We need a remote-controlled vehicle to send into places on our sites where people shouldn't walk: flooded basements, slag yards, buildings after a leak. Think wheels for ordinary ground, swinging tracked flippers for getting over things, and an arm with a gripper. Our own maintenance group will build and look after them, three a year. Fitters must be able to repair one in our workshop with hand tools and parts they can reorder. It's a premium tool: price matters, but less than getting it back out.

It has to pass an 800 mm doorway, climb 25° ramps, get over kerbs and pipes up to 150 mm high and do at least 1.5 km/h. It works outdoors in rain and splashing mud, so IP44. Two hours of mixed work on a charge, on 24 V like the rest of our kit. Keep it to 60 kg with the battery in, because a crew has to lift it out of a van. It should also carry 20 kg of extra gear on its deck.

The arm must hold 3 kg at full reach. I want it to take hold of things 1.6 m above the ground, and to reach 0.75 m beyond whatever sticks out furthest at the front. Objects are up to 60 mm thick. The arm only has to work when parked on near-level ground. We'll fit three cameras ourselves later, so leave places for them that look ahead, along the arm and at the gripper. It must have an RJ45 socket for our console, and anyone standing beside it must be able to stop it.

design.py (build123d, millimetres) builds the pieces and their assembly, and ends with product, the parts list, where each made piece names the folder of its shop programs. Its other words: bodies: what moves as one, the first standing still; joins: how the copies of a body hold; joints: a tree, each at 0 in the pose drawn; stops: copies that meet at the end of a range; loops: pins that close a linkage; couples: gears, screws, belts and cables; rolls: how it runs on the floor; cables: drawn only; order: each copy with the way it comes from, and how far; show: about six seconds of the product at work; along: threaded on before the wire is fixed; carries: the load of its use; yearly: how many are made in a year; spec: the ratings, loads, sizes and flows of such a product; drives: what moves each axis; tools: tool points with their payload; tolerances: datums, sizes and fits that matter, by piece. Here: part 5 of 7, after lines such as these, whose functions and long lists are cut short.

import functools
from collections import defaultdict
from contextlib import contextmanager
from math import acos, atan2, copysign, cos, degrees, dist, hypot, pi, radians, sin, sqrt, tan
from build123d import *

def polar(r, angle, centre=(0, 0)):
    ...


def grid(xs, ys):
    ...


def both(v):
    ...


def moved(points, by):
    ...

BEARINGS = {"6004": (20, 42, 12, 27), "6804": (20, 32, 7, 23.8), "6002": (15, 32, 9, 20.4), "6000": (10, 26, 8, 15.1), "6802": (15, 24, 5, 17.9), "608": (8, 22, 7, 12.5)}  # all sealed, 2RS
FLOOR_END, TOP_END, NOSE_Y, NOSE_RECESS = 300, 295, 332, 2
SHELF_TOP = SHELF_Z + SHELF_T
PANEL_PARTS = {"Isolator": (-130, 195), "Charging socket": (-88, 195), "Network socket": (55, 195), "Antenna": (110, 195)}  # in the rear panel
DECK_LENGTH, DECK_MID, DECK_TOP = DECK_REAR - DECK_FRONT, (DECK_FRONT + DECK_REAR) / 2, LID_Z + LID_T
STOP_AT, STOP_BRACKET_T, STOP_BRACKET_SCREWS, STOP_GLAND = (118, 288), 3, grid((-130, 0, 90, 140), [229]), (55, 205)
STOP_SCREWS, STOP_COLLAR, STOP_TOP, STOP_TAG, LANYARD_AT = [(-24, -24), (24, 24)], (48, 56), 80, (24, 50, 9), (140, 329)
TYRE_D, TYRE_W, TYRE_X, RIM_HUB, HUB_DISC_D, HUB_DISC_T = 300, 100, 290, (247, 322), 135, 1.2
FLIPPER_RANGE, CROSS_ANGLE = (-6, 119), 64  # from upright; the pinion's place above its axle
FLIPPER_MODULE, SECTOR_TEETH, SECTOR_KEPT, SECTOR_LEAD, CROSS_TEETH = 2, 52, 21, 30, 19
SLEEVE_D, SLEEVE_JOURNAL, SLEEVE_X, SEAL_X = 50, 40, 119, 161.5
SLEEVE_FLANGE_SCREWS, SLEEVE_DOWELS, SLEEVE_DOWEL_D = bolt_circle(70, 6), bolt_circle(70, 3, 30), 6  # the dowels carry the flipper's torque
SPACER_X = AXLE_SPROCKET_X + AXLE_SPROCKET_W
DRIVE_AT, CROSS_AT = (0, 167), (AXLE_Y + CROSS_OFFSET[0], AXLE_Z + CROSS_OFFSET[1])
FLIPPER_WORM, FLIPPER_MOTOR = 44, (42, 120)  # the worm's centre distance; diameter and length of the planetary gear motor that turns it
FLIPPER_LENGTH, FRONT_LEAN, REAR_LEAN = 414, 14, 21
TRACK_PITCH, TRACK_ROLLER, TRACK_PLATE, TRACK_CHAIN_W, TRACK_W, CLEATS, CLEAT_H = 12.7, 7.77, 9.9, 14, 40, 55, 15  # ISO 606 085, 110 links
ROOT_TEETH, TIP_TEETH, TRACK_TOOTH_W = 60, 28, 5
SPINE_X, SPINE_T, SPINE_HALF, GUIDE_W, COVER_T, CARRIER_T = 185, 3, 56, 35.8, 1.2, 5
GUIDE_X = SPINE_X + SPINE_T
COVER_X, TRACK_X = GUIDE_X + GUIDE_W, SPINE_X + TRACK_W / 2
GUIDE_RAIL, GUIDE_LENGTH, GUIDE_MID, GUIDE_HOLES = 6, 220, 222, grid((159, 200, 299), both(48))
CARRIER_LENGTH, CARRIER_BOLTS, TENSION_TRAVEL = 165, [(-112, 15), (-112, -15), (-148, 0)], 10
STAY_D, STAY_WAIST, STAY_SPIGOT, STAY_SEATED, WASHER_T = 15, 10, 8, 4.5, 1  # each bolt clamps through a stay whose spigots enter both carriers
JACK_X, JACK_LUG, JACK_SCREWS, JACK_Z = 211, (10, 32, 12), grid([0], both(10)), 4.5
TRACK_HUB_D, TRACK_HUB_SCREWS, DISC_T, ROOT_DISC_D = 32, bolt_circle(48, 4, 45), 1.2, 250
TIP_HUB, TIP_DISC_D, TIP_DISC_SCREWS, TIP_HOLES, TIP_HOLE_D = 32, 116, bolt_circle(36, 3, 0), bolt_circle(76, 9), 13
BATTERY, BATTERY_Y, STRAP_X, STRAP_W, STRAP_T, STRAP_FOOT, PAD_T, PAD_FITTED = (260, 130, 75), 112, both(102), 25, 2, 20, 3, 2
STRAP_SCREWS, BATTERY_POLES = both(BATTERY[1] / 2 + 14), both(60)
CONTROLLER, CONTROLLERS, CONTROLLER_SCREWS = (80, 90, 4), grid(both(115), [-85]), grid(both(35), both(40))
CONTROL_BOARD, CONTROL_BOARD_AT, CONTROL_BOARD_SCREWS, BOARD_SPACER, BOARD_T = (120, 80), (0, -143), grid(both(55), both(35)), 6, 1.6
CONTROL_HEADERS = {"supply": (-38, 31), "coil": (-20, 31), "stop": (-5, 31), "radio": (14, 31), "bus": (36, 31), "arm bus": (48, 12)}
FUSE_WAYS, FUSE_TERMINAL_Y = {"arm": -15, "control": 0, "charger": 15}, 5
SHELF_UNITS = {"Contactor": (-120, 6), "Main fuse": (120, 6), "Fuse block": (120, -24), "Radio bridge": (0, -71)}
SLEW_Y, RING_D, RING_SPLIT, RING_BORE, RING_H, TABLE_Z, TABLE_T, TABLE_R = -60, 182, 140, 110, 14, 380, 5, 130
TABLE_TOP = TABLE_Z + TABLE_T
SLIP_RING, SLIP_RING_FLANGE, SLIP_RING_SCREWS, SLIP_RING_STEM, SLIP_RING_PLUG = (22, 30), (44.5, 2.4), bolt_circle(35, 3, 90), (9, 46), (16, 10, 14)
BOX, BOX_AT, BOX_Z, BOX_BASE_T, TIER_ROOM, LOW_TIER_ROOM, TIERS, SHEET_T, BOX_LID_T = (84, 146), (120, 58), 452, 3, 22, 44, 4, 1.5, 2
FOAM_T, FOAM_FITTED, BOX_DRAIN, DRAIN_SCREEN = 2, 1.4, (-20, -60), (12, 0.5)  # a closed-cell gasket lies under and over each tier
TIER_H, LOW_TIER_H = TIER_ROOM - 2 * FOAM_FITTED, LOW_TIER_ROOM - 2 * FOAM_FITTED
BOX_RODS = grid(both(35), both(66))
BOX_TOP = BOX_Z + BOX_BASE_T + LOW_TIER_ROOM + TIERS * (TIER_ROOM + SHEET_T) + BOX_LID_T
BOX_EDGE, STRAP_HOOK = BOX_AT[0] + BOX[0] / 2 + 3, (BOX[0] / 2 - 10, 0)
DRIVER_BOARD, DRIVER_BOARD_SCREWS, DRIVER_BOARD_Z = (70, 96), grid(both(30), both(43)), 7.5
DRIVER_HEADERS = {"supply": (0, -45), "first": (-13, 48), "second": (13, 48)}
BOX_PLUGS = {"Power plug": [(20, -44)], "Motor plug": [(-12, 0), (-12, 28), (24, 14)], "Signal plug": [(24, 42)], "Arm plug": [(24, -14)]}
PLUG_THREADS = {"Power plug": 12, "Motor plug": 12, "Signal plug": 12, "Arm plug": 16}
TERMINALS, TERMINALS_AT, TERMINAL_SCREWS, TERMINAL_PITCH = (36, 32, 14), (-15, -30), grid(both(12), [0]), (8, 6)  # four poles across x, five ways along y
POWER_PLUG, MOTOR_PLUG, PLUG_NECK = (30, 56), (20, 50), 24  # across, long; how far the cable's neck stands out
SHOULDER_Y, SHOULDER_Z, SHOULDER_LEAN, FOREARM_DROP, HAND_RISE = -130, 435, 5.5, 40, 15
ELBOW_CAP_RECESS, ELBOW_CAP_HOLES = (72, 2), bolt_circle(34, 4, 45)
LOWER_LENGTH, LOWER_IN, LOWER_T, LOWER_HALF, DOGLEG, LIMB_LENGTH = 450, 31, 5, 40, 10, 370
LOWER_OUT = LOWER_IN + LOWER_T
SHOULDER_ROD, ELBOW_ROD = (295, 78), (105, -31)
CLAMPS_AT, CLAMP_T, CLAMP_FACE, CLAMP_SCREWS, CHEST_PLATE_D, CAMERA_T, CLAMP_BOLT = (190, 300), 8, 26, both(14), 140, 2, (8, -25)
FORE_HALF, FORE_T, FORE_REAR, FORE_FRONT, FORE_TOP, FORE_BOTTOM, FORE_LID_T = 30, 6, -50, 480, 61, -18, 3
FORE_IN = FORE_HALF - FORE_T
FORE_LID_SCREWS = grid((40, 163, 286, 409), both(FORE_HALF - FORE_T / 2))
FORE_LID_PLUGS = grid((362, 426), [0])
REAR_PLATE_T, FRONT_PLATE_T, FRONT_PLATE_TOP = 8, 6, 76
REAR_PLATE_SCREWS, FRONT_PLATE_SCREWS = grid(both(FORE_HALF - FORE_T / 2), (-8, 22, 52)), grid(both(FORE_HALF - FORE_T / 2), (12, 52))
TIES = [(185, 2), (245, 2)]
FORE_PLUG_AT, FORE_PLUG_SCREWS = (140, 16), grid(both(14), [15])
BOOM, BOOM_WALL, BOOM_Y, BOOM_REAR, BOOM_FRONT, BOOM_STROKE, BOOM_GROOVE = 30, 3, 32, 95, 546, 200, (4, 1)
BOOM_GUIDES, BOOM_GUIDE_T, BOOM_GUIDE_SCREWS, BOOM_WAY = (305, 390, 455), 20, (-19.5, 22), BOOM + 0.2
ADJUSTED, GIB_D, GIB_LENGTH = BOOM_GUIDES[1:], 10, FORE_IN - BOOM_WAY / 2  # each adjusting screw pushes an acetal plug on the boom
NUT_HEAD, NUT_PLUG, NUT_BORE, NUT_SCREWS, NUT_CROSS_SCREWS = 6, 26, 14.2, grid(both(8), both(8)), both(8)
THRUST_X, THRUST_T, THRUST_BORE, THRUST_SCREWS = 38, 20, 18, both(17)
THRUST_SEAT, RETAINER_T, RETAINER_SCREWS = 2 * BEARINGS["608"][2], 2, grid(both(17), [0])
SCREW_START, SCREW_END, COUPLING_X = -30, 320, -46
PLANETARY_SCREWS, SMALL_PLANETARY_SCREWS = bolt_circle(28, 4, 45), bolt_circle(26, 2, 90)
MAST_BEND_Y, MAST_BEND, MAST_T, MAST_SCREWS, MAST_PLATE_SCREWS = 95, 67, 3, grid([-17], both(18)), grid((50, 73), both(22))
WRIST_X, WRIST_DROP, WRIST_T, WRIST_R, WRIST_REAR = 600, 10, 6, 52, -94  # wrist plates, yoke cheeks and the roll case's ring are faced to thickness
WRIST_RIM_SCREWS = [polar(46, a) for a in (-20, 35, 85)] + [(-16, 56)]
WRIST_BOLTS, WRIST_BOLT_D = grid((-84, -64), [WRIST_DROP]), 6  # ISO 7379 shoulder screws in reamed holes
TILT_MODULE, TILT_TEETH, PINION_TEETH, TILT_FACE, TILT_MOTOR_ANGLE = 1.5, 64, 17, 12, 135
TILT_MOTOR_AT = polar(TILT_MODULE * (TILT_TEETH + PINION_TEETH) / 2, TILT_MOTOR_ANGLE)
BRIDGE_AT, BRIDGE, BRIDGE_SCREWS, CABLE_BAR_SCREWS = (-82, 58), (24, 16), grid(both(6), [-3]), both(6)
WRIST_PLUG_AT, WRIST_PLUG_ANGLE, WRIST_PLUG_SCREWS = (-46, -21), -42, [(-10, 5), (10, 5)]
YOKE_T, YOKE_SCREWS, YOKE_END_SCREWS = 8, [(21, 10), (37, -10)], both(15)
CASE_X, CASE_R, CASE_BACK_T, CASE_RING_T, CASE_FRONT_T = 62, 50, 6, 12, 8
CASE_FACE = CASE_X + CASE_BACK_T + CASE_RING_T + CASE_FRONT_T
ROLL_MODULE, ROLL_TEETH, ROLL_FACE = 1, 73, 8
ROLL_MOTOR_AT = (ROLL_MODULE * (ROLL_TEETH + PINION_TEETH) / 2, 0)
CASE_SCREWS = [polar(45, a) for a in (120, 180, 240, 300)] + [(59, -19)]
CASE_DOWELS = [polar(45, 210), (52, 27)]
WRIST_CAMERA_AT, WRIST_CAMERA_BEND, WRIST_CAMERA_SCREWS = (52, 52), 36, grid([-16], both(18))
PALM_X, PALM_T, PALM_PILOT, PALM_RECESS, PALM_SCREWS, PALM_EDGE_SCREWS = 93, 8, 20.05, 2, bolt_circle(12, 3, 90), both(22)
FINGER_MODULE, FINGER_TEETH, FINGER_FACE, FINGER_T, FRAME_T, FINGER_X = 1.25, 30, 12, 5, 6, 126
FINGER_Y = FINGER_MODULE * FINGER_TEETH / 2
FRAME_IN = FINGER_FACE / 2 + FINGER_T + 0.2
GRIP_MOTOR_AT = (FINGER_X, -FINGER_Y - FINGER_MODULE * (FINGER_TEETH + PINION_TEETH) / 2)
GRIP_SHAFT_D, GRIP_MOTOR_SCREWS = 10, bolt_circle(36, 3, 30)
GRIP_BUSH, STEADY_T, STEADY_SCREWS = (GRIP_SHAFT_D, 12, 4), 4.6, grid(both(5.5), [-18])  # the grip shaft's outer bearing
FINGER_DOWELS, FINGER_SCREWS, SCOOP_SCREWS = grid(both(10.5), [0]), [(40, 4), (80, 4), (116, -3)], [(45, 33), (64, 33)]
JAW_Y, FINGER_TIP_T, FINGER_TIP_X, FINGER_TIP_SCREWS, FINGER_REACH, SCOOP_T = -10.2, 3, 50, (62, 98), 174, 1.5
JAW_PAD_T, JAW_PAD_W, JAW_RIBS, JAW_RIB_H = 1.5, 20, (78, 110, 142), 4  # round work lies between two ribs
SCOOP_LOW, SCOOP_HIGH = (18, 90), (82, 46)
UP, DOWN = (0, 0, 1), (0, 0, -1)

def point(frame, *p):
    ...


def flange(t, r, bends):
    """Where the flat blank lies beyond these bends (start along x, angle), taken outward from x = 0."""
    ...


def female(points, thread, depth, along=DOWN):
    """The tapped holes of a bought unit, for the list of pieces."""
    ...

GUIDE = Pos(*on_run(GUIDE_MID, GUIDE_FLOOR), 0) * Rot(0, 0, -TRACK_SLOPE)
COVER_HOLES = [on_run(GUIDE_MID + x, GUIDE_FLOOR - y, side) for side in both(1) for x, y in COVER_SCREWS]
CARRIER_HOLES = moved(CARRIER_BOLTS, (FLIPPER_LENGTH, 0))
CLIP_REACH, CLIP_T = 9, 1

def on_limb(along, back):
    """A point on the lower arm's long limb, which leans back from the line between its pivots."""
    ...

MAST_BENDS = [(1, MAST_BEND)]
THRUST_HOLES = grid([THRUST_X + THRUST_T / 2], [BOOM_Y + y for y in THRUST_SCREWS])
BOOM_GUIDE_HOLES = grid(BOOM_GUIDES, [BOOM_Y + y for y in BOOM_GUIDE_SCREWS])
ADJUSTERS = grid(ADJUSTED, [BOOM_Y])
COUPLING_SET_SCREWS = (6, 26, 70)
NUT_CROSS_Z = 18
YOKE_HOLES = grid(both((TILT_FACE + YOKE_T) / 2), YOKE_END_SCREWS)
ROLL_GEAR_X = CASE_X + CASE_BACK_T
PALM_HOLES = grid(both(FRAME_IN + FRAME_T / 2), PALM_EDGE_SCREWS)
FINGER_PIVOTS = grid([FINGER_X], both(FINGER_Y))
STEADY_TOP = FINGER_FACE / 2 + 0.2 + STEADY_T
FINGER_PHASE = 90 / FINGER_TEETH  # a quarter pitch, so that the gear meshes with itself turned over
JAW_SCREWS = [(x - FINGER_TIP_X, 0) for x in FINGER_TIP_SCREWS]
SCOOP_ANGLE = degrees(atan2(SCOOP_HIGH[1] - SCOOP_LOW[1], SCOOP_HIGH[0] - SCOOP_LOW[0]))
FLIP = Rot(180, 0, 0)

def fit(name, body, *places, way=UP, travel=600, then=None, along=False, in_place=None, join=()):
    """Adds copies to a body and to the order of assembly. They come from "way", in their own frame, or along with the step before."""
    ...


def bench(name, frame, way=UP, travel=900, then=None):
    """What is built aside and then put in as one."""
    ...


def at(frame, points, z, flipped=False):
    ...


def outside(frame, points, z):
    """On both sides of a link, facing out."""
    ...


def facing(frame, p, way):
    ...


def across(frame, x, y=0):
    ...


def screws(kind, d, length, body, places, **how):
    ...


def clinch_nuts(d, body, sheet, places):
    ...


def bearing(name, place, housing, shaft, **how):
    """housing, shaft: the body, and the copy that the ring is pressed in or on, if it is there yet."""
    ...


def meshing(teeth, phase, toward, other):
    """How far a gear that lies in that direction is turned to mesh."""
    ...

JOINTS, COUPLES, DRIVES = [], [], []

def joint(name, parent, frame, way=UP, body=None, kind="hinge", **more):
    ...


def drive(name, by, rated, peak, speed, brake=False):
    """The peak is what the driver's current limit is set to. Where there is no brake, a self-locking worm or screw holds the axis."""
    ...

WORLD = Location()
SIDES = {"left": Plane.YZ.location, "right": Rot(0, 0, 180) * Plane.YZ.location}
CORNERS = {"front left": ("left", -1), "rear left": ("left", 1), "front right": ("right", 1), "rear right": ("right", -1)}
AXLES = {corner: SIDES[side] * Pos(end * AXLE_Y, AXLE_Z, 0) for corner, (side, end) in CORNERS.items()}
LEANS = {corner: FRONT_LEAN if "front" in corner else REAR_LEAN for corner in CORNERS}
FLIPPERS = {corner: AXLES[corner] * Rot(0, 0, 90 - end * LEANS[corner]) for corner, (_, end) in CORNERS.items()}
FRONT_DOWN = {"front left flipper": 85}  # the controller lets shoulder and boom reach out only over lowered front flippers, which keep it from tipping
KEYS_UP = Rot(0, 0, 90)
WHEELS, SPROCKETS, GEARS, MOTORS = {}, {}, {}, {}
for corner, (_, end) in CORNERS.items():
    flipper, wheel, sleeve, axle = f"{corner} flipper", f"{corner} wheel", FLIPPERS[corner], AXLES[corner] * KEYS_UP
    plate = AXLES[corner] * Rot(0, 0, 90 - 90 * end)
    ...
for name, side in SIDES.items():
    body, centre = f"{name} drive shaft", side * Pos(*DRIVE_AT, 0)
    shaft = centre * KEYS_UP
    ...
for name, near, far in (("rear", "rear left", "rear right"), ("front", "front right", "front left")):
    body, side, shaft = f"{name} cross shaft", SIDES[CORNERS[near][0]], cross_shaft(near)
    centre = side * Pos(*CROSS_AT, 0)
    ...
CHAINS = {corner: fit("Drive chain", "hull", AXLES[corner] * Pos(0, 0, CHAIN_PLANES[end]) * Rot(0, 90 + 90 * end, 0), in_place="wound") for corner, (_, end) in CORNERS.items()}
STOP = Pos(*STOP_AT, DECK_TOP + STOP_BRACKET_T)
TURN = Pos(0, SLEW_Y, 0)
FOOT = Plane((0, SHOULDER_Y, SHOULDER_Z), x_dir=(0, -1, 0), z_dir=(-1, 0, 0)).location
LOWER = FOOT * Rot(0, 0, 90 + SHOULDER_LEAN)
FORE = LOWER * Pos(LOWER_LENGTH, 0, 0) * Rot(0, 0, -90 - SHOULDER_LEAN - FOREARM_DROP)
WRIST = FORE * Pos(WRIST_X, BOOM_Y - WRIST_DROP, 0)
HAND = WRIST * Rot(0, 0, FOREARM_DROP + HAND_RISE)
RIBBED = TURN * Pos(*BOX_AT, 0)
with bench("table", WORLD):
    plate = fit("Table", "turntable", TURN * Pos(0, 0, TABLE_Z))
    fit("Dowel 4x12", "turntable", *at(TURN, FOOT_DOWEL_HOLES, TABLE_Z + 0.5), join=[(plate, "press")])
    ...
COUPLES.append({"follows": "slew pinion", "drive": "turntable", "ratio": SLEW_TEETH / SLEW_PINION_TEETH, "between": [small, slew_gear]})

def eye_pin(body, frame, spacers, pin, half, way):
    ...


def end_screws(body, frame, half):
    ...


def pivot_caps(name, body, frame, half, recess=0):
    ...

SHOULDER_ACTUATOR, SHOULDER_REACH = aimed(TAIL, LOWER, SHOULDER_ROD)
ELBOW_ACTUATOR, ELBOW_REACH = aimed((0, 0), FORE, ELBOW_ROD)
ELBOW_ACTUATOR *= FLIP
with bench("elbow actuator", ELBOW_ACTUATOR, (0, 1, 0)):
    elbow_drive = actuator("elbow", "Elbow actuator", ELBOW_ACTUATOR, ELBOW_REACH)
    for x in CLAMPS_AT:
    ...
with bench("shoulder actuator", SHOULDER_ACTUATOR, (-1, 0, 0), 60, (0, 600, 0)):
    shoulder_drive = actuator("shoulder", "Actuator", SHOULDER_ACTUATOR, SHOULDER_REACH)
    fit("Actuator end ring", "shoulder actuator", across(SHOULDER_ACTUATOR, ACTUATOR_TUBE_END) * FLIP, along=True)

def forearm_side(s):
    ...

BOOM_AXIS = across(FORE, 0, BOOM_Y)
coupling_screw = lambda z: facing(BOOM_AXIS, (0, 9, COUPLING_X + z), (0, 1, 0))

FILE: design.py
with bench("forearm", WORLD, (0, -1, 0)):
    forearm_side(-1)
    fit("Forearm tie", "forearm", *at(FORE, TIES, -FORE_IN))
    with bench("telescope", FORE):
        rear = BOOM_AXIS * Pos(0, 0, BOOM_REAR)
        nut = fit("Lead nut", "boom", rear * Pos(0, 0, -NUT_HEAD))
        lead_screw = fit("Lead screw", "lead screw", BOOM_AXIS, along=True)
        nut_block = fit("Nut block", "boom", rear)
        screws("Cap", 3, 12, "boom", at(rear, NUT_SCREWS, -NUT_HEAD - 4, True))
        tube = fit("Boom", "boom", rear, join=[(nut_block, "glue")])
        screws("Sunk", 3, 8, "boom", [facing(rear, (s * BOOM / 2, y, NUT_CROSS_Z), (s, 0, 0)) for s in both(1) for y in NUT_CROSS_SCREWS])
        fit("Boom plug", "boom", BOOM_AXIS * Pos(0, 0, BOOM_FRONT), join=[(tube, "glue")])
        guides = [fit("Boom guide", "forearm", BOOM_AXIS * Pos(0, 0, x - BOOM_GUIDE_T / 2)) for x in BOOM_GUIDES]
        fit("Gib plug", "forearm", *outside(FORE, ADJUSTERS, BOOM_WAY / 2), *[facing(BOOM_AXIS, (0, BOOM_WAY / 2, x), (0, 1, 0)) for x in ADJUSTED])
        with bench("thrust block", BOOM_AXIS, DOWN):
            thrust = fit("Thrust block", "forearm", BOOM_AXIS * Pos(0, 0, THRUST_X))
            for z in (THRUST_X + THRUST_SEAT / 2, THRUST_X):
                bearing("608", BOOM_AXIS * Pos(0, 0, z), ("forearm", thrust), ("lead screw", lead_screw), way=DOWN)
            fit("Thrust retainer", "forearm", BOOM_AXIS * Pos(0, 0, THRUST_X) * FLIP)
            screws("Button", 3, 8, "forearm", at(BOOM_AXIS, RETAINER_SCREWS, THRUST_X - RETAINER_T, True))
        fit("Screw coupling", "lead screw", BOOM_AXIS * Pos(0, 0, COUPLING_X), way=DOWN)
        screws("Set", 4, 5, "lead screw", [coupling_screw(z) for z in COUPLING_SET_SCREWS[1:]])
    forearm_side(1)
    screws("Button", 4, 14, "forearm", outside(FORE, TIES + THRUST_HOLES + BOOM_GUIDE_HOLES, FORE_HALF))
    rear = across(FORE, FORE_REAR - REAR_PLATE_T)
    with bench("boom motor", rear, DOWN):
        fit("Forearm rear plate", "forearm", rear)
        motor = fit("Boom gearmotor", "forearm", rear * Pos(0, BOOM_Y, 0) * FLIP), fit("Boom gearmotor shaft", "lead screw", rear * Pos(0, BOOM_Y, 0) * FLIP, along=True)
        screws("Sunk", 3, 14, "forearm", at(rear, moved(PLANETARY_SCREWS, (0, BOOM_Y)), REAR_PLATE_T))
    screws("Button", 3, 16, "forearm", at(rear, REAR_PLATE_SCREWS, 0, True))
    screws("Set", 4, 5, "lead screw", [coupling_screw(COUPLING_SET_SCREWS[0])])
    front = across(FORE, FORE_FRONT)
    front_plate = fit("Forearm front plate", "forearm", front)
    screws("Sunk", 3, 12, "forearm", at(front, FRONT_PLATE_SCREWS, FRONT_PLATE_T))
    lid = FORE * Pos(0, FORE_TOP, 0) * Rot(-90, 0, 0)
    fit("Forearm lid", "forearm", lid)
    screws("Button", 3, 10, "forearm", at(lid, FORE_LID_SCREWS, FORE_LID_T))
    screws("Set", 5, 14, "forearm", outside(FORE, ADJUSTERS, FORE_IN + 14))
    fit("Nut M5", "forearm", *outside(FORE, ADJUSTERS, FORE_HALF))
    screws("Set", 3, 12, "forearm", at(lid, grid(ADJUSTED, [0]), BOOM_Y + BOOM_WAY / 2 + GIB_LENGTH + 12 - FORE_TOP))
    fit("Nut M3", "forearm", *at(lid, grid(ADJUSTED, [0]), FORE_LID_T))
    screws("Button", 3, 6, "forearm", at(lid, FORE_LID_PLUGS, FORE_LID_T))
    mast = FORE * Plane((FORE_REAR - REAR_PLATE_T, MAST_BEND_Y, 0), x_dir=(0, 1, 0), z_dir=(-1, 0, 0)).location
    leg = mast * flange(MAST_T, MAST_T + 1, MAST_BENDS)
    fit("Mast bracket", "forearm", mast)
    screws("Button", 4, 10, "forearm", at(mast, MAST_SCREWS, MAST_T))
    fit("Mast camera plate", "forearm", leg * FLIP)
    screws("Button", 3, 6, "forearm", at(leg, MAST_PLATE_SCREWS, -CAMERA_T, True))
    FORE_PLUG = FORE * Pos(*FORE_PLUG_AT, FORE_HALF)
    fit("Forearm plug", "forearm", FORE_PLUG)
    screws("Button", 3, 8, "forearm", at(FORE_PLUG, FORE_PLUG_SCREWS, 3))
fit("Arm pin", "lower arm", FORE * Pos(0, 0, -LOWER_OUT))
pivot_caps("Elbow cap", "lower arm", LOWER * Pos(LOWER_LENGTH, 0, 0), LOWER_OUT, ELBOW_CAP_RECESS[1])
eye_pin("forearm", FORE * Pos(*ELBOW_ROD, 0), "Lug spacer", "Lug pin", FORE_HALF + FORE_T, (1, 0, 0))
end_screws("forearm", FORE * Pos(*ELBOW_ROD, 0), FORE_HALF + FORE_T)
joint("shoulder", "turntable", FOOT, DOWN, "lower arm", range=[-3, 65], after={"elbow": 60, **FRONT_DOWN})
joint("elbow", "lower arm", FORE, UP, "forearm", range=[-7, 100])
joint("boom", "forearm", BOOM_AXIS * Pos(0, 0, BOOM_GUIDES[0]), kind="slide", range=[FORE_FRONT + FRONT_PLATE_T - WRIST_X - WRIST_REAR, BOOM_STROKE], after=FRONT_DOWN)
joint("lead screw", "forearm", BOOM_AXIS * Pos(0, 0, THRUST_X))
COUPLES.append({"follows": "lead screw", "drive": "boom", "ratio": -180, "between": [lead_screw, nut], "unit": True})
drive("shoulder", shoulder_drive, 188, 218, 4)  # 1500 N at 12 mm/s on the shortest lever, 132; upright it is 275
drive("elbow", elbow_drive, 72, 84, 7)  # on the shortest lever, 51, folded shut; wherever the forearm can lie level it gives 105 Nm or more
drive("boom", motor, 300, 600, 15)  # 0.35 Nm at 450 rpm, lead 2 at 30 %

# ---------------------------------------------------------------- wrist
TILT_SHAFT = WRIST * Pos(*TILT_MOTOR_AT, 0) * Rot(0, 0, meshing(TILT_TEETH, FOREARM_DROP + HAND_RISE, TILT_MOTOR_ANGLE, PINION_TEETH))
WRIST_OUT = BOOM / 2 + WRIST_T
with bench("wrist", WRIST, (1, 0, 0)):
    left_plate = fit("Left wrist plate", "boom", WRIST * Pos(0, 0, -WRIST_OUT))
    motor = fit("Tilt gearmotor", "boom", WRIST * Pos(*TILT_MOTOR_AT, -WRIST_OUT) * FLIP), fit("Tilt gearmotor shaft", "tilt pinion", TILT_SHAFT * Pos(0, 0, -WRIST_OUT) * FLIP, along=True)
    screws("Sunk", 3, 12, "boom", at(WRIST, moved(PLANETARY_SCREWS, TILT_MOTOR_AT), -BOOM / 2))
    small = fit("Tilt pinion", "tilt pinion", TILT_SHAFT * Pos(0, 0, 0.2 - BOOM / 2))
    fit("Wrist bridge", "boom", WRIST * Pos(*BRIDGE_AT, -BOOM / 2))
    with bench("yoke", HAND):
        large = fit("Tilt gear", "wrist", HAND * Pos(0, 0, -TILT_FACE / 2))
        for half in (HAND, HAND * FLIP):
            cheek = fit("Yoke cheek", "wrist", half * Pos(0, 0, TILT_FACE / 2))
            screws("Sunk", 4, 16, "wrist", at(half, YOKE_SCREWS, TILT_FACE / 2 + YOKE_T))
            fit("Pivot bush", "wrist", half * Pos(0, 0, TILT_FACE / 2 + YOKE_T), join=[(cheek, "press")])
    with bench("right wrist plate", WRIST):
        plate = fit("Right wrist plate", "boom", WRIST * Pos(0, 0, BOOM / 2))
        fit("Tilt bush", "boom", WRIST * Pos(*TILT_MOTOR_AT, BOOM / 2), way=DOWN, join=[(plate, "press")])
        screws("Button", 3, 5, "boom", at(WRIST, WRIST_RIM_SCREWS, WRIST_OUT))
    screws("Button", 3, 12, "boom", outside(WRIST, moved(BRIDGE_SCREWS, BRIDGE_AT), WRIST_OUT))
    fit("Wrist pin", "boom", WRIST * Pos(0, 0, -WRIST_OUT))
    fit("Wrist cap", "boom", *outside(WRIST, [(0, 0)], WRIST_OUT))
    screws("Button", 5, 12, "boom", outside(WRIST, [(0, 0)], WRIST_OUT + 3))
    cable_bar = WRIST * Pos(BRIDGE_AT[0], BRIDGE_AT[1] + BRIDGE[1] / 2, 0) * Rot(-90, 0, 0)
    fit("Cable bar", "boom", cable_bar)
    screws("Button", 3, 8, "boom", at(cable_bar, grid([0], CABLE_BAR_SCREWS), 3))
fit("Shoulder screw", "boom", *at(WRIST, WRIST_BOLTS, WRIST_OUT), travel=56)
fit("Stop nut M5", "boom", *at(WRIST, WRIST_BOLTS, -WRIST_OUT, True))
WRIST_PLUG = WRIST * Pos(*WRIST_PLUG_AT, WRIST_OUT) * Rot(0, 0, WRIST_PLUG_ANGLE)
fit("Wrist plug", "boom", WRIST_PLUG)
screws("Button", 3, 10, "boom", at(WRIST_PLUG, WRIST_PLUG_SCREWS, 5))
joint("wrist tilt", "boom", WRIST, UP, "wrist", range=[-145, 18])
joint("tilt pinion", "boom", TILT_SHAFT * Pos(0, 0, -WRIST_OUT))
COUPLES.append({"follows": "tilt pinion", "drive": "wrist tilt", "ratio": -TILT_TEETH / PINION_TEETH, "between": [small, large]})
drive("wrist tilt", motor, 14, 22, 23, brake=True)  # 4 Nm at 15 rpm, gears 64:17

CASE = across(HAND, 0)
ROLL_SHAFT = CASE * Pos(*ROLL_MOTOR_AT, 0) * Rot(0, 0, meshing(ROLL_TEETH, 0, 0, PINION_TEETH))
with bench("roll motor", CASE):
    back = fit("Roll case back", "wrist", CASE * Pos(0, 0, CASE_X))
    motor = fit("Roll gearmotor", "wrist", CASE * Pos(*ROLL_MOTOR_AT, CASE_X) * FLIP), fit("Roll gearmotor shaft", "roll pinion", ROLL_SHAFT * Pos(0, 0, CASE_X) * FLIP, along=True)
    screws("Sunk", 3, 12, "wrist", at(CASE, moved(SMALL_PLANETARY_SCREWS, ROLL_MOTOR_AT), ROLL_GEAR_X))
screws("Sunk", 4, 16, "wrist", at(CASE, YOKE_HOLES, ROLL_GEAR_X))
bearing("6802", CASE * Pos(0, 0, ROLL_GEAR_X - BEARINGS["6802"][2]), ("wrist", back), ("gripper",))
large = fit("Roll gear", "gripper", CASE * Pos(0, 0, ROLL_GEAR_X))
small = fit("Roll pinion", "roll pinion", ROLL_SHAFT * Pos(0, 0, ROLL_GEAR_X + 0.2))
fit("Dowel 4x24", "wrist", *at(CASE, CASE_DOWELS, CASE_X + 0.5), join=[(back, "press")])
fit("Roll case ring", "wrist", CASE * Pos(0, 0, ROLL_GEAR_X))
with bench("roll case front", CASE):
    front = fit("Roll case front", "wrist", CASE * Pos(0, 0, ROLL_GEAR_X + CASE_RING_T))
    bearing("6804", CASE * Pos(0, 0, ROLL_GEAR_X + CASE_RING_T), ("wrist", front), ("gripper", large), way=DOWN)
screws("Button", 3, 25, "wrist", at(CASE, CASE_SCREWS, CASE_FACE))
camera = CASE * Pos(*WRIST_CAMERA_AT, CASE_FACE) * Rot(0, 0, 90)
fit("Wrist camera plate", "wrist", camera)
screws("Button", 3, 8, "wrist", at(camera, WRIST_CAMERA_SCREWS, CAMERA_T))
joint("wrist roll", "wrist", CASE * Pos(0, 0, ROLL_GEAR_X + CASE_RING_T), UP, "gripper", range=[-180, 180])
joint("roll pinion", "wrist", ROLL_SHAFT * Pos(0, 0, CASE_X))
COUPLES.append({"follows": "roll pinion", "drive": "wrist roll", "ratio": -ROLL_TEETH / PINION_TEETH, "between": [small, large]})
drive("wrist roll", motor, 4.9, 8, 44, brake=True)  # 1.2 Nm at 32 rpm, gears 73:17

# ---------------------------------------------------------------- gripper
GRIP_TURN = meshing(FINGER_TEETH, FINGER_PHASE, -90, PINION_TEETH)
GRIP_SHAFT = HAND * Pos(*GRIP_MOTOR_AT, 0) * Rot(0, 0, GRIP_TURN)
FRAME_OUT, FINGER_OUT = FRAME_IN + FRAME_T, FINGER_FACE / 2 + FINGER_T
with bench("palm", CASE):
    frames = [fit("Left gripper frame", "gripper", HAND * Pos(0, 0, -FRAME_OUT))]
    steady = HAND * Pos(*GRIP_MOTOR_AT, STEADY_TOP) * Rot(0, 180, 0)
    with bench("grip steady", HAND):
        arm = fit("Grip steady", "gripper", steady)
        fit("Grip bush", "gripper", steady * Pos(0, 0, STEADY_T - GRIP_BUSH[2]), way=DOWN, join=[(arm, "press")])
    screws("Sunk", 3, 14, "gripper", at(HAND, moved(STEADY_SCREWS, GRIP_MOTOR_AT), -FRAME_OUT, True))
    small = fit("Grip pinion", "grip pinion", GRIP_SHAFT * Pos(0, 0, -FINGER_OUT), way=(*polar(1, 90 - GRIP_TURN), 0))
    motor = fit("Grip gearmotor", "gripper", HAND * Pos(*GRIP_MOTOR_AT, -FRAME_OUT) * FLIP), fit("Grip gearmotor shaft", "grip pinion", GRIP_SHAFT * Pos(0, 0, -FRAME_OUT) * FLIP, along=True)
    screws("Sunk", 3, 12, "gripper", at(HAND * Pos(*GRIP_MOTOR_AT, 0), [(x, -y) for x, y in GRIP_MOTOR_SCREWS], -FRAME_IN))
    palm = fit("Palm", "gripper", CASE * Pos(0, 0, PALM_X), way=DOWN)
    frames.append(fit("Right gripper frame", "gripper", HAND * Pos(0, 0, FRAME_IN)))
    screws("Sunk", 3, 14, "gripper", at(CASE, PALM_HOLES, PALM_X, True))
screws("Cap", 4, 16, "gripper", at(CASE, PALM_SCREWS, PALM_X + PALM_T))
FINGERS, FINGER_GEARS = {"Lower": HAND * Pos(FINGER_X, -FINGER_Y, 0) * FLIP, "Upper": HAND * Pos(FINGER_X, FINGER_Y, 0)}, {}
for (name, frame), pivot in zip(FINGERS.items(), FINGER_PIVOTS):
    body = f"{name.lower()} finger"
    with bench(body, HAND, (0, 1, 0)):
        FINGER_GEARS[name] = fit("Finger gear", body, HAND * Pos(*pivot, -FINGER_FACE / 2) * Rot(0, 0, FINGER_PHASE))
        fit("Finger bush", body, frame * Pos(0, 0, -FINGER_FACE / 2), join=[(FINGER_GEARS[name], "press")])
        cheeks = [fit(f"{name} finger cheek", body, frame * Pos(0, 0, -FINGER_OUT), way=DOWN)]
        fit(f"{name} finger core", body, frame * Pos(0, 0, -FINGER_FACE / 2))
        cheeks.append(fit(f"{name} finger cheek", body, frame * Pos(0, 0, FINGER_FACE / 2)))
        fit("Finger dowel", body, *at(frame, FINGER_DOWELS, -10), join=[(c, "press") for c in (*cheeks, FINGER_GEARS[name])])
        screws("Button", 3, 10, body, outside(frame, FINGER_SCREWS, FINGER_OUT))
        jaw = frame * Pos(FINGER_TIP_X, JAW_Y - FINGER_TIP_T, 0) * Rot(-90, 0, 0)
        strip = fit("Finger tip", body, jaw, way=DOWN)
        screws("Sunk", 3, 8, body, at(jaw, JAW_SCREWS, 0, True))
        fit("Jaw pad", body, frame * Pos(FINGER_TIP_X, JAW_Y - FINGER_TIP_T, JAW_PAD_W / 2) * FLIP, way=(0, 1, 0), join=[(strip, "glue")])
    fit("Finger pin", "gripper", HAND * Pos(*pivot, -16), join=[(c, "press") for c in frames])
    joint(body, "gripper", frame, range=[0, 20])
fit("Scoop", "lower finger", FINGERS["Lower"] * Pos(*SCOOP_LOW, 0) * Rot(0, 0, SCOOP_ANGLE) * Plane(x_dir=DOWN, z_dir=(0, -1, 0), origin=(0, 0, 0)).location, way=DOWN)
fit("Scoop cheek", "lower finger", FINGERS["Lower"] * Pos(0, 0, FINGER_OUT), way=(0, 1, 0))
screws("Button", 3, 12, "lower finger", outside(FINGERS["Lower"], SCOOP_SCREWS, FINGER_OUT + SCOOP_T))
joint("grip pinion", "gripper", GRIP_SHAFT * Pos(0, 0, -FRAME_OUT))
COUPLES.append({"follows": "grip pinion", "drive": "lower finger", "ratio": FINGER_TEETH / PINION_TEETH, "between": [small, FINGER_GEARS["Lower"]]})
COUPLES.append({"follows": "upper finger", "drive": "lower finger", "ratio": 1, "between": [FINGER_GEARS["Upper"], FINGER_GEARS["Lower"]]})
drive("lower finger", motor, 16, 20, 12)  # 10 Nm at 3.5 rpm, gears 30:17; 62 N at the tool point, between two ribs of each pad

# ---------------------------------------------------------------- the ribbed box
with bench("box base", WORLD):
    base = fit("Box base", "turntable", RIBBED * Pos(0, 0, BOX_Z))
    fit("Drain screen", "turntable", RIBBED * Pos(*BOX_DRAIN, BOX_Z) * FLIP, join=[(base, "glue")])
    for name, places in BOX_PLUGS.items():
        fit(name, "turntable", *at(RIBBED, places, BOX_Z, True))
        fit(f"Lock nut M{PLUG_THREADS[name]}", "turntable", *at(RIBBED, places, BOX_Z + BOX_BASE_T))
    fit("Terminal block", "turntable", RIBBED * Pos(*TERMINALS_AT, BOX_Z + BOX_BASE_T))
    screws("Button", 3, 8, "turntable", at(RIBBED, moved(TERMINAL_SCREWS, TERMINALS_AT), BOX_Z, True))


def sealed(z):
    fit("Tier gasket", "turntable", RIBBED * Pos(0, 0, z))


LOW_TIER_Z = BOX_Z + BOX_BASE_T + FOAM_FITTED
TIER_Z = [LOW_TIER_Z + LOW_TIER_ROOM + SHEET_T + k * (TIER_ROOM + SHEET_T) for k in range(TIERS)]
sealed(LOW_TIER_Z - FOAM_FITTED)
fit("Low tier", "turntable", RIBBED * Pos(0, 0, LOW_TIER_Z))
sealed(LOW_TIER_Z + LOW_TIER_H)

for k, z in enumerate(TIER_Z):
    fit("Box sheet", "turntable", RIBBED * Pos(0, 0, z - FOAM_FITTED - SHEET_T))
    sealed(z - FOAM_FITTED)
    with bench(f"tier {k + 1}", WORLD):
        fit("Board tier", "turntable", RIBBED * Pos(0, 0, z))
        fit("Driver board", "turntable", RIBBED * Pos(0, 0, z + DRIVER_BOARD_Z))
        fit("Board screw", "turntable", *at(RIBBED, DRIVER_BOARD_SCREWS, z + DRIVER_BOARD_Z + BOARD_T))
    sealed(z + TIER_H)
with bench("box lid", WORLD):
    sheet = fit("Box lid", "turntable", RIBBED * Pos(0, 0, BOX_TOP - BOX_LID_T))
    clinch_nuts(3, "turntable", sheet, at(RIBBED, [STRAP_HOOK], BOX_TOP - BOX_LID_T, True))
fit("Tie rod", "turntable", *at(RIBBED, BOX_RODS, BOX_Z + 160 - 12))
fit("Stop nut M4", "turntable", *at(RIBBED, BOX_RODS, BOX_TOP))
STRAP = TURN * Plane((BOX_EDGE, BOX_AT[1], TABLE_Z + TABLE_T / 2), x_dir=UP, z_dir=(1, 0, 0)).location
fit("Box strap", "turntable", STRAP)
screws("Button", 3, 8, "turntable", [STRAP * Pos(0, 0, 2)])
screws("Button", 3, 6, "turntable", at(RIBBED, [STRAP_HOOK], BOX_TOP + 2))

# ---------------------------------------------------------------- flippers, tracks and wheels
for corner, (side, end) in CORNERS.items():
    flipper, wheel, idler, frame, axle = f"{corner} flipper", f"{corner} wheel", f"{corner} tip wheel", FLIPPERS[corner], AXLES[corner] * KEYS_UP
    tip, face = frame * Pos(FLIPPER_LENGTH, 0, TRACK_X), COVER_X + COVER_T
    with bench(flipper, frame):
        fit("Flipper spine", flipper, frame * Pos(0, 0, SPINE_X))
        fit("Track guide", flipper, frame * Pos(0, 0, GUIDE_X) * GUIDE)
        fit("Mirrored track guide", flipper, frame * Pos(0, 0, COVER_X) * FLIP * GUIDE, way=DOWN)
        fit("Carrier stay", flipper, *at(frame, CARRIER_HOLES, GUIDE_X))
        with bench(f"{corner} cover", frame):
            fit("Flipper cover", flipper, frame * Pos(0, 0, COVER_X))
            fit("Jack lug", flipper, frame * Pos(JACK_X, 0, face))
            screws("Button", 4, 12, flipper, at(frame, moved(JACK_SCREWS, (JACK_X, 0)), COVER_X, True))
            screws("Hex", 4, 50, flipper, [across(frame * Pos(0, 0, face + JACK_Z), FLIPPER_LENGTH - CARRIER_LENGTH - 50) * FLIP])
            fit("Nut M4", flipper, across(frame * Pos(0, 0, face + JACK_Z), JACK_X + JACK_LUG[0] / 2), travel=40)
        screws("Button", 4, 40, flipper, at(frame, GUIDE_HOLES, face))
        screws("Button", 4, 8, flipper, at(frame, COVER_HOLES, face))
        with bench(f"{corner} tip", frame):
            roller, width = fit("Tip wheel", idler, tip), BEARINGS["6000"][2]
            _, inner = bearing("6000", tip * Pos(0, 0, -TIP_HUB / 2), (idler, roller), (flipper,), way=DOWN)
            shaft = fit("Tip axle", flipper, tip, join=[(inner, "press")])
            bearing("6000", tip * Pos(0, 0, TIP_HUB / 2 - width), (idler, roller), (flipper, shaft))
            fit("Tip disc", idler, *outside(tip, [(0, 0)], TIP_HUB / 2))
            screws("Button", 3, 10, idler, outside(tip, TIP_DISC_SCREWS, TIP_HUB / 2 + DISC_T))
            fit("Carrier", flipper, tip * Pos(0, 0, TRACK_W / 2))
            screws("Button", 6, 14, flipper, at(tip, [(0, 0)], TRACK_W / 2 + CARRIER_T))
        fit("Carrier", flipper, tip * FLIP * Pos(0, 0, TRACK_W / 2))
        screws("Button", 6, 14, flipper, at(tip, [(0, 0)], -TRACK_W / 2 - CARRIER_T, True))
        fit("Washer M5", flipper, *outside(tip, CARRIER_BOLTS, TRACK_W / 2 + CARRIER_T))
        screws("Cap", 5, 60, flipper, at(tip, CARRIER_BOLTS, -TRACK_W / 2 - CARRIER_T - WASHER_T, True))
        fit("Stop nut M5", flipper, *at(tip, CARRIER_BOLTS, TRACK_W / 2 + CARRIER_T + WASHER_T))
    screws("Button", 6, 10, flipper, at(frame, SLEEVE_FLANGE_SCREWS, GUIDE_X))
    with bench(f"{corner} track hub", axle):
        fit("Track hub", wheel, axle * Pos(0, 0, GUIDE_X))
        root = fit("Track sprocket", wheel, axle * Pos(0, 0, TRACK_X - TRACK_TOOTH_W / 2), way=DOWN)
        screws("Sunk", 5, 12, wheel, at(axle, TRACK_HUB_SCREWS, TRACK_X - TRACK_TOOTH_W / 2, True))
        fit("Root disc", wheel, axle * Pos(0, 0, COVER_X))
        screws("Button", 5, 8, wheel, at(axle, TRACK_HUB_SCREWS, COVER_X + DISC_T))
    # the track runs round its wheels, and is drawn as one loop that stands still on its flipper
    track = fit("Track chain", flipper, frame * Pos(0, 0, TRACK_X), in_place="wound")
    fit("Track cleats", flipper, frame * Pos(0, 0, TRACK_X), along=True)
    fit("Wheel rim", wheel, axle * Pos(0, 0, TYRE_X))
    WHEELS[wheel] = fit("Tyre", wheel, axle * Pos(0, 0, TYRE_X), along=True)
    fit("Hub disc", wheel, axle * Pos(0, 0, RIM_HUB[1]))
    fit("Wide washer M8", wheel, axle * Pos(0, 0, RIM_HUB[1] + HUB_DISC_T))
    screws("Cap", 8, 20, wheel, at(axle, [(0, 0)], RIM_HUB[1] + HUB_DISC_T + 2))

    forward = UP if side == "left" else DOWN
    joint(flipper, "hull", frame * Pos(0, 0, SEAL_X), DOWN if end > 0 else UP, range=[limit - LEANS[corner] for limit in FLIPPER_RANGE])
    joint(wheel, "hull", axle * Pos(0, 0, SEAL_X), forward)
    joint(idler, flipper, tip, forward)
    COUPLES.append({"follows": idler, "drive": wheel, "between": [roller, root], "belt": track})


def chain_couple(follower, driver, sprockets, chain):
    COUPLES.append({"follows": follower, "drive": driver, "between": [SPROCKETS[s] for s in sprockets], "belt": CHAINS[chain]})


for side, front in (("left", -1), ("right", 1)):
    shaft, leader, other = f"{side} drive shaft", f"front {side} wheel", f"rear {side} wheel"
    joint(shaft, "hull", SIDES[side] * Pos(*DRIVE_AT, SPACER_X), UP if side == "left" else DOWN)
    chain_couple(shaft, leader, [(shaft, front), leader], f"front {side}")
    chain_couple(other, shaft, [other, (shaft, -front)], f"rear {side}")
    for corner, end in ((f"front {side}", front), (f"rear {side}", -front)):
        chain_couple(f"{corner} idler", shaft, [f"{corner} idler", (shaft, end)], corner)
    drive(leader, MOTORS[shaft], 36.7, 59, 202, brake=True)  # 250 W at 3000 rpm, worm 40:1 at 55 %, chain 29:13 at 94 %
for name, left in (("front", -1), ("rear", 1)):
    shaft, leader, other = f"{name} cross shaft", f"{name} left flipper", f"{name} right flipper"
    joint(shaft, "hull", Pos(0, left * CROSS_AT[0], CROSS_AT[1]), (-left, 0, 0))
    COUPLES.append({"follows": shaft, "drive": leader, "ratio": -SECTOR_TEETH / CROSS_TEETH, "between": [GEARS[shaft, leader], GEARS[leader]]})
    COUPLES.append({"follows": other, "drive": shaft, "ratio": -CROSS_TEETH / SECTOR_TEETH, "between": [GEARS[other], GEARS[shaft, other]]})
    drive(leader, MOTORS[shaft], 181, 230, 11)  # 73 Nm at 5 rpm, greased gears 52:19 at 91 %; one flipper alone may take it all: 5.3 kN and 420 MPa in a tooth when the clutch slips

# ================================================================ cables
CABLES, RED, JACKET, WHITE = [], "red rubber", "black rubber", "white rubber"


def via(body, frame, *points):
    return [(body, Vector(point(frame, *p))) for p in points]


def cable(d, finish, *runs):
    """A smooth run through the points; it leaves each end straight toward the next point."""
    bodies, points = zip(*[station for run in runs for station in run])
    legs = [(b - a).normalized() for a, b in zip(points, points[1:])]
    ways = [(before + after).normalized() for before, after in zip(legs[:1] + legs, legs + legs[-1:])]
    CABLES.append({"d": d, "finish": finish, "through": [[body, [round(v, 1) for v in p], [round(v, 3) for v in way]] for body, p, way in zip(bodies, points, ways)]})


def hull(*points):
    return via("hull", WORLD, *points)


def rising(x, y, z, height=14):
    return hull((x, y, z), (x, y, z + height))


def landing(x, y, z, height=14):
    return rising(x, y, z, height)[::-1]


def stud(name, side):
    (x, y), (reach, top) = SHELF_UNITS[name], (14, 48) if name == "Contactor" else (15, 32)
    return x + side * reach, y, SHELF_TOP + top


def fuse_way(name, side):
    x, y = SHELF_UNITS["Fuse block"]
    return x + FUSE_WAYS[name], y + side * FUSE_TERMINAL_Y, SHELF_TOP + 26


def header(name):
    return *moved([CONTROL_HEADERS[name]], CONTROL_BOARD_AT)[0], SHELF_TOP + BOARD_SPACER + BOARD_T + 7


def terminal(controller, x, signal=False):
    return CONTROLLERS[controller][0] + x, CONTROLLERS[controller][1] + (-24 if signal else 20), SHELF_TOP + (30 if signal else 34)


def panel_end(name, x=0):
    return hull((x - PANEL_PARTS[name][0], 297, PANEL_PARTS[name][1] + 8), (x - PANEL_PARTS[name][0], NOSE_Y - 18, PANEL_PARTS[name][1]))


def pole(side):
    return BATTERY_POLES[side], BATTERY_Y - 45, SHELF_TOP + BATTERY[2] + 6


WHEEL_DRIVER, FLIPPER_DRIVER, FLIPPER_LEAD = 0, 1, (CROSS_AT[0] - 146, CROSS_AT[1] - FLIPPER_WORM + FLIPPER_MOTOR[0] / 2)
cable(7, RED, rising(*pole(1), 8), hull((80, 40, 325), (108, 6, 304)), landing(*stud("Main fuse", 1)))
cable(7, RED, rising(*stud("Main fuse", -1)), hull((125, 26, 280), (148, 60, 270), (148, 190, 268), (142, 262, 260), (136, 292, 236)), panel_end("Isolator", 4))
cable(7, RED, panel_end("Isolator", -4)[::-1], hull((126, 292, 236), (128, 258, 264), (139, 190, 280), (140, 64, 282), (126, 36, 286), (92, 30, 305), (-60, 22, 325), (-96, 10, 312)), landing(*stud("Contactor", 1)))
cable(4, RED, rising(*stud("Main fuse", -1), 8), hull((112, -2, 284), (128, -13, 286)), landing(*fuse_way("charger", 1), 8))
cable(4, RED, rising(*fuse_way("charger", -1), 8), hull((146, -24, 284), (156, 10, 281), (156, 65, 259), (156, 190, 252), (106, 250, 256), (93, 286, 232)), panel_end("Charging socket", 3))
cable(4, JACKET, rising(*pole(0), 8), hull((-45, 100, 326), (50, 176, 324), (80, 206, 290), (84, 250, 258), (84, 286, 232)), panel_end("Charging socket", -3))
cable(7, RED, rising(*stud("Contactor", -1)), hull((-125, -4, 328), (-119, -34, 330), (-120, -60, 310)), landing(*terminal(WHEEL_DRIVER, -5)))
cable(7, RED, rising(*stud("Contactor", -1)), hull((-112, -8, 334), (2, -20, 320), (95, -57, 308)), landing(*terminal(FLIPPER_DRIVER, -5)))
cable(4, RED, rising(*stud("Contactor", -1)), hull((-124, 12, 330), (4, 0, 312), (90, -18, 295)), landing(*fuse_way("arm", 1)))
cable(7, JACKET, rising(*pole(0), 8), hull((-72, 60, 334), (-106, -49, 306)), landing(*terminal(WHEEL_DRIVER, 5)))
cable(7, JACKET, rising(*pole(0), 8), hull((-38, 58, 337), (70, -20, 328), (114, -60, 305)), landing(*terminal(FLIPPER_DRIVER, 5)))
cable(7, JACKET, rising(*terminal(WHEEL_DRIVER, 22)), hull((-78, -50, 312), (5, -10, 277), (34, -14, 242), (40, -40, 221), (40, -66, 204), (40, -72, DRIVE_AT[1] + 6)))
cable(7, JACKET, rising(*terminal(WHEEL_DRIVER, -22)), hull((-125, -34, 311), (-44, 6, 294), (-36, -4, 246), (-40, 10, 225), (-40, 40, 217), (-40, 66, 204), (-40, 72, DRIVE_AT[1] + 6)))
cable(7, JACKET, rising(*terminal(FLIPPER_DRIVER, -22)), hull((60, -38, 298), (-6, -24, 288), (-26, -14, 244), (-28, -34, 222), (-30, -62, 217), (-30, -FLIPPER_LEAD[0], FLIPPER_LEAD[1] + 10), (-30, -FLIPPER_LEAD[0], FLIPPER_LEAD[1])))
cable(7, JACKET, rising(*terminal(FLIPPER_DRIVER, 22)), hull((109, -42, 305), (55, -8, 280), (28, 0, 246), (28, 12, 225), (28, 40, 219), (30, 62, 217), (30, FLIPPER_LEAD[0], FLIPPER_LEAD[1] + 10), (30, *FLIPPER_LEAD)))
for s, x, way in ((1, 13, ((-82, -34, 316), (-20, 12, 286), (36, 4, 268))), (-1, -13, ((-112, -32, 308), (-76, -22, 294), (-54, -8, 268)))):
    brake = [(s * u, s * v, z) for u, v, z in ((49, -6, 242), (51, -22, 222), (52, -60, 212), (50, -120, 200), (43, -174, 194), (40, -185, 178), (40, -185, 165))]
    cable(4, JACKET, rising(*terminal(WHEEL_DRIVER, x), 10), hull(*way, *brake))
cable(4, RED, rising(*stud("Contactor", 1), 8), hull((-84, 8, 304), (0, 14, 304), (100, -10, 300)), landing(*fuse_way("control", 1)))
cable(3, RED, rising(*fuse_way("control", -1)), hull((102, -40, 296), (38, -76, 290), (-25, -100, 280)), landing(*header("supply")))
cable(3, JACKET, rising(*terminal(WHEEL_DRIVER, 5), 8), hull((-85, -86, 288), (-46, -106, 276)), landing(*header("supply"), 10))
cable(4, JACKET, rising(*header("coil")), hull((-34, -90, 280), (-62, -30, 272), (-80, 2, 256), (-96, 6, 254)))
cable(4, JACKET, rising(*header("radio")), hull((14, -104, 278), (14, -91, 274), (14, -87, SHELF_TOP + 24)))
cable(4, JACKET, rising(*header("bus")), hull((55, -110, 284), (98, -109, 288)), landing(*terminal(FLIPPER_DRIVER, -8, True)))
cable(4, JACKET, rising(*terminal(FLIPPER_DRIVER, 8, True)), hull((95, -135, 290), (-90, -135, 290)), landing(*terminal(WHEEL_DRIVER, 8, True)))
for name, x, lane in (("Network socket", -8, -143), ("Antenna", -18, -153)):
    cable(5, "grey rubber", rising(x, -53, SHELF_TOP + 24), hull((x - 25, -30 - x / 2, 282 - x), (-85, 26 - x / 3, 264 - x), (lane + 10, 38, 260), (lane, 62, 254), (lane, 190, 254), (20 - PANEL_PARTS[name][0] * 1.15, 252, 268), (-PANEL_PARTS[name][0], 284, 232)), panel_end(name))
cable(5, JACKET, via("hull", STOP, (0, -46, 13), (0, -60, 14)), hull((100, 208, 385), (72, 205, 402), (*STOP_GLAND, 384), (*STOP_GLAND, 374), (*STOP_GLAND, DECK_TOP), (*STOP_GLAND, 338), (52, 185, 320), (10, 70, 320), (-22, 0, 340), (-32, -60, 326), (-22, -98, 305)), landing(*header("stop")))
cable(2, "orange rubber", via("hull", STOP, (0, 17, STOP_TOP + 4), (3, 36, 74), (12, 62, 28), (18, 66, -10), (22, 54, -22), (22, 41, -12), (22, 41, 0)))  # the stop button's lanyard


def box_plug(kind, k):
    (x, y), length = BOX_PLUGS[kind][k], (POWER_PLUG if kind == "Power plug" else MOTOR_PLUG)[1]
    return via("turntable", RIBBED, (x - PLUG_NECK, y, BOX_Z - length + 11), (x - PLUG_NECK - 10, y, BOX_Z - length + 11))


def table(*points):
    return via("turntable", WORLD, *points)


def arm_back(z):
    return via("lower arm", LOWER, *[(*on_limb(along, LOWER_HALF + gap), z) for along, gap in ((80, 12), (120, 6), (210, 5), (310, 6))])


def riser(start, name, level, pin=0, finish=JACKET):
    """From a socket or terminal on the box's base up to a header on one of the boards."""
    (x, y, low), (u, v), z = start, DRIVER_HEADERS[name], TIER_Z[level] + DRIVER_BOARD_Z + BOARD_T + 3
    u, mouth, lane = u + pin, copysign(DRIVER_BOARD[1] / 2 + 4, v), copysign(56 + 3 * level, v)
    cable(3, finish, via("turntable", RIBBED, start, (x, y, low + 8), ((x + u) / 2, (y + lane) / 2, BOX_Z + 32 - 2 * level), (u, lane, BOX_Z + 41), (u, lane, BOX_Z + 44), (u, lane, z - 12), (u, lane, z - 8), (u, mouth, z), (u, v, z)))


def socket(kind, k):
    return *BOX_PLUGS[kind][k], BOX_Z + 8


def terminal_way(pole, way):
    return TERMINALS_AT[0] + (pole - 1.5) * TERMINAL_PITCH[0], TERMINALS_AT[1] + (way - 2) * TERMINAL_PITCH[1], BOX_Z + BOX_BASE_T + TERMINALS[2]


def slip_ring_pin(x):
    z = DECK_TOP - SLIP_RING[1] - SLIP_RING_PLUG[2]
    return landing(x, SLEW_Y, z, -8)


cable(4, RED, rising(*fuse_way("arm", -1)), hull((92, -44, 288), (50, -54, 284), (16, -58, 284)), slip_ring_pin(5))
cable(4, JACKET, rising(*terminal(FLIPPER_DRIVER, 5), 8), hull((104, -80, 292), (60, -70, 284), (10, -70, 282)), slip_ring_pin(0))
cable(4, JACKET, rising(*header("arm bus")), hull((36, -118, 300), (0, -94, 292), (-6, -74, 286)), slip_ring_pin(-5))
cable(9, JACKET, table((0, SLEW_Y, DECK_TOP + SLIP_RING_STEM[1]), (0, SLEW_Y, 406), (0, SLEW_Y, 416), (4, -46, 438), (20, -24, 432), (44, -20, 419), (70, -36, 410)), box_plug("Power plug", 0)[::-1])
for pole_number, pin, finish in ((0, -6, RED), (1, -2, JACKET), (2.5, 4, "grey rubber")):  # plus, minus and the bus pair: one feed to the terminal block, and a branch to each board
    (x, y, z), (u, v, w) = socket("Power plug", 0), terminal_way(pole_number, TIERS)
    cable(3, finish, via("turntable", RIBBED, (x, y, z), (x, y, z + 18), ((x + u) / 2, (y + v) / 2, w + 22), (u, v, w + 9), (u, v, w)))
    for level in range(TIERS):
        riser(terminal_way(pole_number, level), "supply", level, pin, finish)
for k, plug in enumerate([("Motor plug", 0), ("Motor plug", 2), ("Motor plug", 1), ("Signal plug", 0), *[("Arm plug", 0)] * 4]):
    riser(socket(*plug), ("first", "second")[k % 2], k // 2)
cable(6, JACKET, box_plug("Motor plug", 0), table((50, -2, 428), (24, -18, 420), (20, -62, 402)), via("elbow actuator", ELBOW_ACTUATOR, (-28, -18, 0), (-24, 22, 6), (8, 40, 8), (20, 40, 8)))
# the shoulder's lead is clipped along the foot's tail, so that it swings above the stop button and its lead
cable(6, WHITE, box_plug("Motor plug", 1), table((50, 26, 424), (-40, 34, 428), (-54, 66, 416), (-52, 115, 407)), via("turntable", CLIP, *[(x, -CLIP_REACH, 4.1) for x in (12, 0, -12)]), table((-52, 225, 432), (-51, 270, 448), (-44, 280, 480)),
      via("shoulder actuator", SHOULDER_ACTUATOR, (0, 52, 14), (22, 42, 8)))
cable(6, JACKET, box_plug("Motor plug", 2), table((70, 12, 420), (40, 8, 440), (-42, -8, 442), (-68, -22, 452), (-82, -29, 443), (-84, -30, 429.5)))
cable(6, JACKET, box_plug("Signal plug", 0), table((70, 38, 424), (40, 22, 446), (24, -26, 474)), arm_back(-23), via("lower arm", LOWER, (385, 108, -23), (440, 76, -23)), via("forearm", FORE, (-92, -22, -16), (-116, -6, -6), (-128, BOOM_Y - 19, 0)))
cable(8, JACKET, box_plug("Arm plug", 0), table((70, -26, 422), (42, -20, 448), (-12, -34, 470)), arm_back(23), via("lower arm", LOWER, (360, 108, 40), (392, 62, 52)), via("forearm", FORE, (10, -52, 52), (56, -8, 46)),
      via("forearm", FORE_PLUG, (-54, 0, 12), (-38, 0, 10)))
# the forearm's cable hangs in a loop that pays out the boom's stroke
cable(8, JACKET, via("forearm", FORE_PLUG, (70, 0, 10), (90, -2, 9)), via("forearm", FORE, (322, 8, 35), (440, 17, 38), (490, 14, 43), (526, -10, 50), (541, -54, 62), (527, -111, 78), (489, -145, 95), (453, -136, 106), (444, -100, 110)),
      via("boom", FORE, (470, 5, 102), (505, 72, 88), (524, 76, 58), (515, 48, 38)), via("boom", WRIST_PLUG, (-48, -4, 12), (-37, -4, 10)))
cable(5, JACKET, via("boom", WRIST_PLUG, (-37, -4, 7), (-50, -4, 8)), via("boom", WRIST, (-88, 40, 31), (-72, 63, 30), (-70, 69.5, 19), (-70, 69.5, -16), (-66, 68, -60), (-56, 56, -132), (*TILT_MOTOR_AT, -132), (*TILT_MOTOR_AT, -WRIST_OUT - 92)))
cable(5, JACKET, via("boom", WRIST_PLUG, (-37, -4, 15), (-50, -4, 15)), via("boom", WRIST, (-82, 40, 37), (-66, 63, 34), (-64, 69.5, 19), (-64, 69.5, -16), (-48, 78, -70)),
      via("wrist", HAND, (63, 96, -92), (92, 80, -102), (88, 44, -98), (40, 10, -82), (-25, 0, -76), (-40, 0, -58), (-32, 0, -45), (CASE_X - 78, 0, -ROLL_MOTOR_AT[0])))


def coiled(path, r, turns, steps=5):
    """Points of a helix wound about a smooth path, each with its share of the way."""
    line = Edge.make_spline([Vector(p) for p in path])
    for k in range(turns * steps + 1):
        share = k / (turns * steps)
        yield share, point(Plane(line @ share, x_dir=(line % share).cross(Vector(UP)), z_dir=line % share).location, *polar(r, 360 * k / steps), 0)


LEAD = [("boom" if share < 0.3 else "wrist" if share < 0.7 else "gripper", p) for share, p in coiled([(-40, -36, 33), (-30, -58, 34), (-6, -72, 34), (30, -78, 30), (64, -72, 20), (84, -66, 2)], 7.5, 22)]
cable(3, JACKET, via("boom", WRIST_PLUG, (37, -4, 10)), *[via(body, HAND, p) for body, p in LEAD], via("gripper", HAND, (96, -74, -22), (120, -76, -52), (150, -72, -50), (165, -48, -46), (165, -36, -36)))
# spare camera cable, tied in a coil beside the elbow
SPARE = FORE * Pos(89, -61, 74) * Rot(0, 0, 40) * Rot(0, 30, 0)
cable(5, WHITE, via("lower arm", FORE, (30, -24, 57), (62, -14, 59)), via("lower arm", SPARE, *[(*polar(54 - 5 * (k // 8), 60 - 45 * k, (0, 2 * (k // 8))), k / 2 - 4) for k in range(25)]))

# ================================================================ materials and bought parts
AL, BENT, HARD, STEEL, STAINLESS, POM = "aluminium 6061-T6", "aluminium 5052-H32", "aluminium 7075-T6", "steel C45", "stainless steel 420", "acetal (POM)"  # 420 as quenched and tempered bar
ALLOY = "alloy steel 42CrMo4"  # as quenched and tempered bar
YELLOW, BLACK, BRIGHT, HARD_COAT, DARK = "#f0b80c paint", "#1c1c1f paint", "anodised aluminium", "black anodised aluminium", "black plastic"
MADE = {
    (AL, YELLOW): ["Floor", "Hull side", "Top plate", "Deck lid", "Hatch", "Bevel cover", "Hub disc"],
    (BENT, YELLOW): ["Front panel", "Rear panel"],
    (AL, BLACK): ["Visor", "Hoop", "Hitch", "Bumper", "Stop bracket", "Stop bracket bar", "Flipper cover", "Foot cover", "Shoulder cap", "Lower arm plate", "Left lower arm plate", "Arm web", "Web cap", "Forearm plate",
                  "Left forearm plate", "Forearm lid", "Grip steady", "Right wrist plate", "Wrist bridge", "Roll case ring", "Lower finger cheek", "Lower finger core", "Yoke cheek"],
    (BENT, BLACK): ["Finger tip"],
    (AL, BRIGHT): ["Lifting lug", "Axle plate", "Mirrored axle plate", "Sleeve housing", "Bearing cap", "Cross shaft cap", "Carrier", "Carrier stay", "Jack lug", "Track hub", "Root disc", "Tip disc", "Table", "Foot plate", "Left foot plate", "Box post",
                   "Box base", "Box sheet", "Box lid", "Shoulder boss", "Elbow cap", "Pin keeper", "Tube clamp", "Chest camera plate", "Elbow lug", "Forearm rear plate", "Forearm front plate", "Boom",
                   "Left wrist plate", "Cable bar", "Wrist cap", "Roll case back", "Roll case front", "Palm", "Left gripper frame", "Right gripper frame", "Mast camera plate", "Upper finger cheek", "Upper finger core"],
    (AL, "aluminium"): ["Long bar", "Nose rib", "Shelf bar", "Shelf", "Deck post", "Hoop backing", "Drive plate", "Flipper motor plate", "Inner wall", "Mirrored inner wall", "Axle spacer",
                        "Forearm tie", "Thrust block", "Thrust retainer", "Nut block", "Boom plug", "Screw coupling"],
    (BENT, BRIGHT): ["Mast bracket", "Wrist camera plate", "Scoop", "Scoop cheek", "Box strap"],
    (BENT, "aluminium"): ["Battery strap"],
    (HARD, BRIGHT): ["Flipper sleeve", "Flipper spine", "Axle", "Drive shaft", "Cross shaft", "Tip axle", "Long idler post", "Short idler post"],
    (HARD, HARD_COAT): ["Chain idler", "Track sprocket", "Slew gear", "Slew pinion", "Tilt gear", "Roll gear", "Finger gear"],
    (STEEL, "zinc steel"): ["Tilt pinion", "Roll pinion"],
    (ALLOY, "zinc steel"): ["Grip pinion"],
    (ALLOY, "blackened steel"): ["Flipper sector", "Flipper pinion"],
    (STAINLESS, "stainless steel"): ["Foot pin", "Arm pin", "Lug pin", "Wrist pin"],
    (POM, DARK): ["Tip wheel", "Boom guide", "Gib plug", "Tail spacer", "Arm spacer", "Lug spacer"],
    ("HDPE", DARK): ["Rim side", "Rim end", "Track guide", "Mirrored track guide"],
    ("PA12", DARK): ["Low tier", "Board tier", "Gear guard"],
    ("foam", "black rubber"): ["Lid gasket", "Battery pad", "Tier gasket"],
    ("rubber", "black rubber"): ["Hatch gasket", "Jaw pad"],
    ("FR4", "green"): ["Control board", "Driver board"],
}
THREADS = {"Box post": female([(0, 0, BOX_Z - TABLE_TOP)], 4, 14) + female([(0, 0, 0)], 4, 14, UP)}


def unit(name, finish, grams, material="steel", threads=()):
    return {"bought": name, "finish": finish, "material": material, "grams": grams, **({"threads": threads} if threads else {})}


DRIVE_UNIT = "worm gear motor 24 V 250 W, 40:1, 75 rpm, 17.5 Nm, hollow shaft 17, with spring-applied brake 24 V 1 Nm"
